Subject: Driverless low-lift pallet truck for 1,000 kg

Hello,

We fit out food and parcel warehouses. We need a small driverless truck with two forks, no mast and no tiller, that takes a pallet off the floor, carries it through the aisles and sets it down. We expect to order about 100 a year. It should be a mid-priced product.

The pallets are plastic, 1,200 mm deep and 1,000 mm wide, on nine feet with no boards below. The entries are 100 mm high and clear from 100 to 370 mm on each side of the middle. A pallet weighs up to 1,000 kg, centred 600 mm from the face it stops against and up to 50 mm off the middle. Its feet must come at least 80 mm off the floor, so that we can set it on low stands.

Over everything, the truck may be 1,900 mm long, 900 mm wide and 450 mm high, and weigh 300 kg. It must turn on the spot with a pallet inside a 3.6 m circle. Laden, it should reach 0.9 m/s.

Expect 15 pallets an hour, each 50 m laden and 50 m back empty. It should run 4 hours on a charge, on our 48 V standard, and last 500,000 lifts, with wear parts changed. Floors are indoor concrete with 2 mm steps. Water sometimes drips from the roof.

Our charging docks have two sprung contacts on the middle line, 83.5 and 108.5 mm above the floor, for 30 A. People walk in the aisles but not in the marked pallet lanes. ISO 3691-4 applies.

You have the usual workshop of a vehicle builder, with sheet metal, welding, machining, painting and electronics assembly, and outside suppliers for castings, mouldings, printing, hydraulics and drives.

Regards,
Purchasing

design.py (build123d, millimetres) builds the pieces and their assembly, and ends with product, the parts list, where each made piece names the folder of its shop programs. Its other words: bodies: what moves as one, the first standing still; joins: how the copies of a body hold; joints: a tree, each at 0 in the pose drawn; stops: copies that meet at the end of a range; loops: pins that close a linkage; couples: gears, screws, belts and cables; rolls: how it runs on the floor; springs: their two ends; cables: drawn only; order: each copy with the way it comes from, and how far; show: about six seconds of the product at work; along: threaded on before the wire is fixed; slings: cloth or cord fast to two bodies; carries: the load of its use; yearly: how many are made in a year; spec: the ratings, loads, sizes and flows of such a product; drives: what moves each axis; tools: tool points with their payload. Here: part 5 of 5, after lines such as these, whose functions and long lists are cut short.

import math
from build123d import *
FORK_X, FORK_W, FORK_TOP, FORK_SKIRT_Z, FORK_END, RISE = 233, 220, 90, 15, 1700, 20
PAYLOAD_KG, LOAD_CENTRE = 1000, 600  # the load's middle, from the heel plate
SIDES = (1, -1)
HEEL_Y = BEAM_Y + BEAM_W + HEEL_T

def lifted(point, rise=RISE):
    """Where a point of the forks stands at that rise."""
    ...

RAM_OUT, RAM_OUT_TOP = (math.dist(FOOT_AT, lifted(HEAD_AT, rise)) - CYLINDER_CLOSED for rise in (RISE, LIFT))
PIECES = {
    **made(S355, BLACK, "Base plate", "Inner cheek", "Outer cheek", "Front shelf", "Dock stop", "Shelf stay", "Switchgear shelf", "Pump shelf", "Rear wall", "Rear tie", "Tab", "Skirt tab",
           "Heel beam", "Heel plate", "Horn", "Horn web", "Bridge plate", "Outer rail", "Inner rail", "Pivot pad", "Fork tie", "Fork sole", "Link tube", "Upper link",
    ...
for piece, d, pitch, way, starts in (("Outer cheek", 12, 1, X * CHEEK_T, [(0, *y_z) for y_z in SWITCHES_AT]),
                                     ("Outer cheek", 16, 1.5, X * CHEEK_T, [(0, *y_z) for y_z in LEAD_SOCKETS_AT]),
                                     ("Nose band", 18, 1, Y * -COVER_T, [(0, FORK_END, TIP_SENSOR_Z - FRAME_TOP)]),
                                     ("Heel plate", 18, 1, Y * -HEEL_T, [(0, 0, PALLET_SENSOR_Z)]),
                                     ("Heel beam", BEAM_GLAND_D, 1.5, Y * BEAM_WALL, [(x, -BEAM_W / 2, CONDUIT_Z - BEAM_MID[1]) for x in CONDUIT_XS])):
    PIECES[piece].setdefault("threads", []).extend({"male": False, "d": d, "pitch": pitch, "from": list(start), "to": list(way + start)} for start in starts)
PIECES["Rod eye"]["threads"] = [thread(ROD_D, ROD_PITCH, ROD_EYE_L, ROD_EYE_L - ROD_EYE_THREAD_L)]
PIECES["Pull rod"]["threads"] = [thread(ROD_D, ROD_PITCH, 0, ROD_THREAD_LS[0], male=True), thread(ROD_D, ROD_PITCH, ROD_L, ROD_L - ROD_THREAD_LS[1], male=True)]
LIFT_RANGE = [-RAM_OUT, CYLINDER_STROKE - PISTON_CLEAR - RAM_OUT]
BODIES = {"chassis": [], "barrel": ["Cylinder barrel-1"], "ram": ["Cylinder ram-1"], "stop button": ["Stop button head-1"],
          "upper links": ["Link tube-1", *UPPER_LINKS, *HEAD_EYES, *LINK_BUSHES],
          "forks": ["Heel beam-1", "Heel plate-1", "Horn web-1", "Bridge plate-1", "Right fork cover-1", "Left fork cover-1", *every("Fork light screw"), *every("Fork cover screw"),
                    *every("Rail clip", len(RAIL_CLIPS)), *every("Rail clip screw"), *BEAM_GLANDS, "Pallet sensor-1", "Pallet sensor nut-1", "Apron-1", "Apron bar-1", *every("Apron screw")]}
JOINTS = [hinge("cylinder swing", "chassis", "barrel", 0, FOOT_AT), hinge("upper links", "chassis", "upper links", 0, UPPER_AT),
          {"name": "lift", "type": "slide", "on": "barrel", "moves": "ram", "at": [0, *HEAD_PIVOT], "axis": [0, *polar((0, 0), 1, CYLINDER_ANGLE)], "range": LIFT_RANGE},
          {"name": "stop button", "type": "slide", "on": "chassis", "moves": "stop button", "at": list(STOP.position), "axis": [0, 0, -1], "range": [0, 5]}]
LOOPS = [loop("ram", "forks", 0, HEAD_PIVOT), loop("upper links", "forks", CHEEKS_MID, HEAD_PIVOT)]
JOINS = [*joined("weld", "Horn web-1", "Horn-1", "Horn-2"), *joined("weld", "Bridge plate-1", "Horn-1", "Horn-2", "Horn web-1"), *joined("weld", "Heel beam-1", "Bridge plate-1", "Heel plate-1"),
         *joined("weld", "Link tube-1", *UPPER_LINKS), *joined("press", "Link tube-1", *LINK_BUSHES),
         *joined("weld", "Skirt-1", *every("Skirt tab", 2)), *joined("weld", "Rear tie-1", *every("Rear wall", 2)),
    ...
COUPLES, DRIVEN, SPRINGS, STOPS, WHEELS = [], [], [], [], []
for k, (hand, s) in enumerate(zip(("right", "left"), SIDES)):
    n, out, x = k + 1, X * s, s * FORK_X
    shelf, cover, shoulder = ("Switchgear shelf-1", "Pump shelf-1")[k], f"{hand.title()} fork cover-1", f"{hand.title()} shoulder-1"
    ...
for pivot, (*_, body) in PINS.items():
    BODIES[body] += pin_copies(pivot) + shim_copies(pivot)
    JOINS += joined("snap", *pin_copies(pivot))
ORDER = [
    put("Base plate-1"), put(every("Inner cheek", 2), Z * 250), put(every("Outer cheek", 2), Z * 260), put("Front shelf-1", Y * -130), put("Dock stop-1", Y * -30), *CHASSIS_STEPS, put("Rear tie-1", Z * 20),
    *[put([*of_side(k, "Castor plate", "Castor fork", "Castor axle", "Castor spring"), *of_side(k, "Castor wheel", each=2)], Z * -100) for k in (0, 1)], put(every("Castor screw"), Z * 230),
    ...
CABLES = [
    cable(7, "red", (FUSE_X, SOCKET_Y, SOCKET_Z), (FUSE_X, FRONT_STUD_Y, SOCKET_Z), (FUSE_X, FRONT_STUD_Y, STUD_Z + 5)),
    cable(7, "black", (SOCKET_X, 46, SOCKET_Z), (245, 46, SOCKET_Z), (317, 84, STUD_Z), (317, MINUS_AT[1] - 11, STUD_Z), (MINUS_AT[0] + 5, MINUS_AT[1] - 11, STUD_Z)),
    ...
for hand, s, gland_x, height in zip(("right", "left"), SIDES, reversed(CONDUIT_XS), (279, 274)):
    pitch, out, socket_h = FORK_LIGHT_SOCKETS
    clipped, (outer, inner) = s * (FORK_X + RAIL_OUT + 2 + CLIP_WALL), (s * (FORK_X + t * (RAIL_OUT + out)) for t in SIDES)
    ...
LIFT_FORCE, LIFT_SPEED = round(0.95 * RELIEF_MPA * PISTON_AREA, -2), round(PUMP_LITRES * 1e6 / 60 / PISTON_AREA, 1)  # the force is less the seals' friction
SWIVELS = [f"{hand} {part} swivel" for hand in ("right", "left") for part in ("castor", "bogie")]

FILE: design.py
product = {
    "name": "Low fork pallet robot",
    "yearly": 100,
    "pieces": PIECES,
    "bodies": BODIES,
    "joins": JOINS,
    "joints": JOINTS,
    "loops": LOOPS,
    "couples": COUPLES,
    "springs": SPRINGS,
    "stops": [*STOPS, {"joint": "lift", "at": LIFT_RANGE[0], "between": ["Horn-1", "Base plate-1"]}, {"joint": "lift", "at": LIFT_RANGE[1], "between": ["Cylinder ram-1", "Cylinder barrel-1"]}],
    "slings": [["Apron-1", "chassis", "forks"]],
    "drives": [*DRIVEN, {"joint": "lift", "by": ["Cylinder barrel-1", "Cylinder ram-1"], "rated": LIFT_FORCE, "peak": LIFT_FORCE, "speed": LIFT_SPEED, "brake": True}],
    "rolls": {"along": [0, -1, 0], "wheels": WHEELS},
    # The pallet lies on both forks, and each carries half of the rated load
    "tools": [{"on": f"{hand} fork cover-1", "at": [s * FORK_X, *lifted((HEEL_Y + LOAD_CENTRE, FORK_TOP))], "payload_kg": PAYLOAD_KG / 2} for hand, s in zip(("Right", "Left"), SIDES)],
    "carries": [{"on": ["Right fork cover-1", "Left fork cover-1"], "newtons": 9810}],
    "cables": CABLES,
    "order": ORDER,
    "show": [{"light": True, "move": {"lift": -RAM_OUT, "roll": -150, **dict.fromkeys(SWIVELS, 180)}, "seconds": 0.8},
             {"move": {"roll": -700}, "seconds": 1.1},
             {"move": {"lift": RAM_OUT_TOP - RAM_OUT}, "seconds": 1.6},
             {"move": {"roll": -550, **dict.fromkeys(SWIVELS, 0)}, "seconds": 0.7},
             {"move": {"roll": 0}, "seconds": 1.1},
             {"move": {"lift": -RAM_OUT}, "seconds": 1.3}],
    "spec": {"grams": 270000, "volts": 48, "run_hours": 4},
}
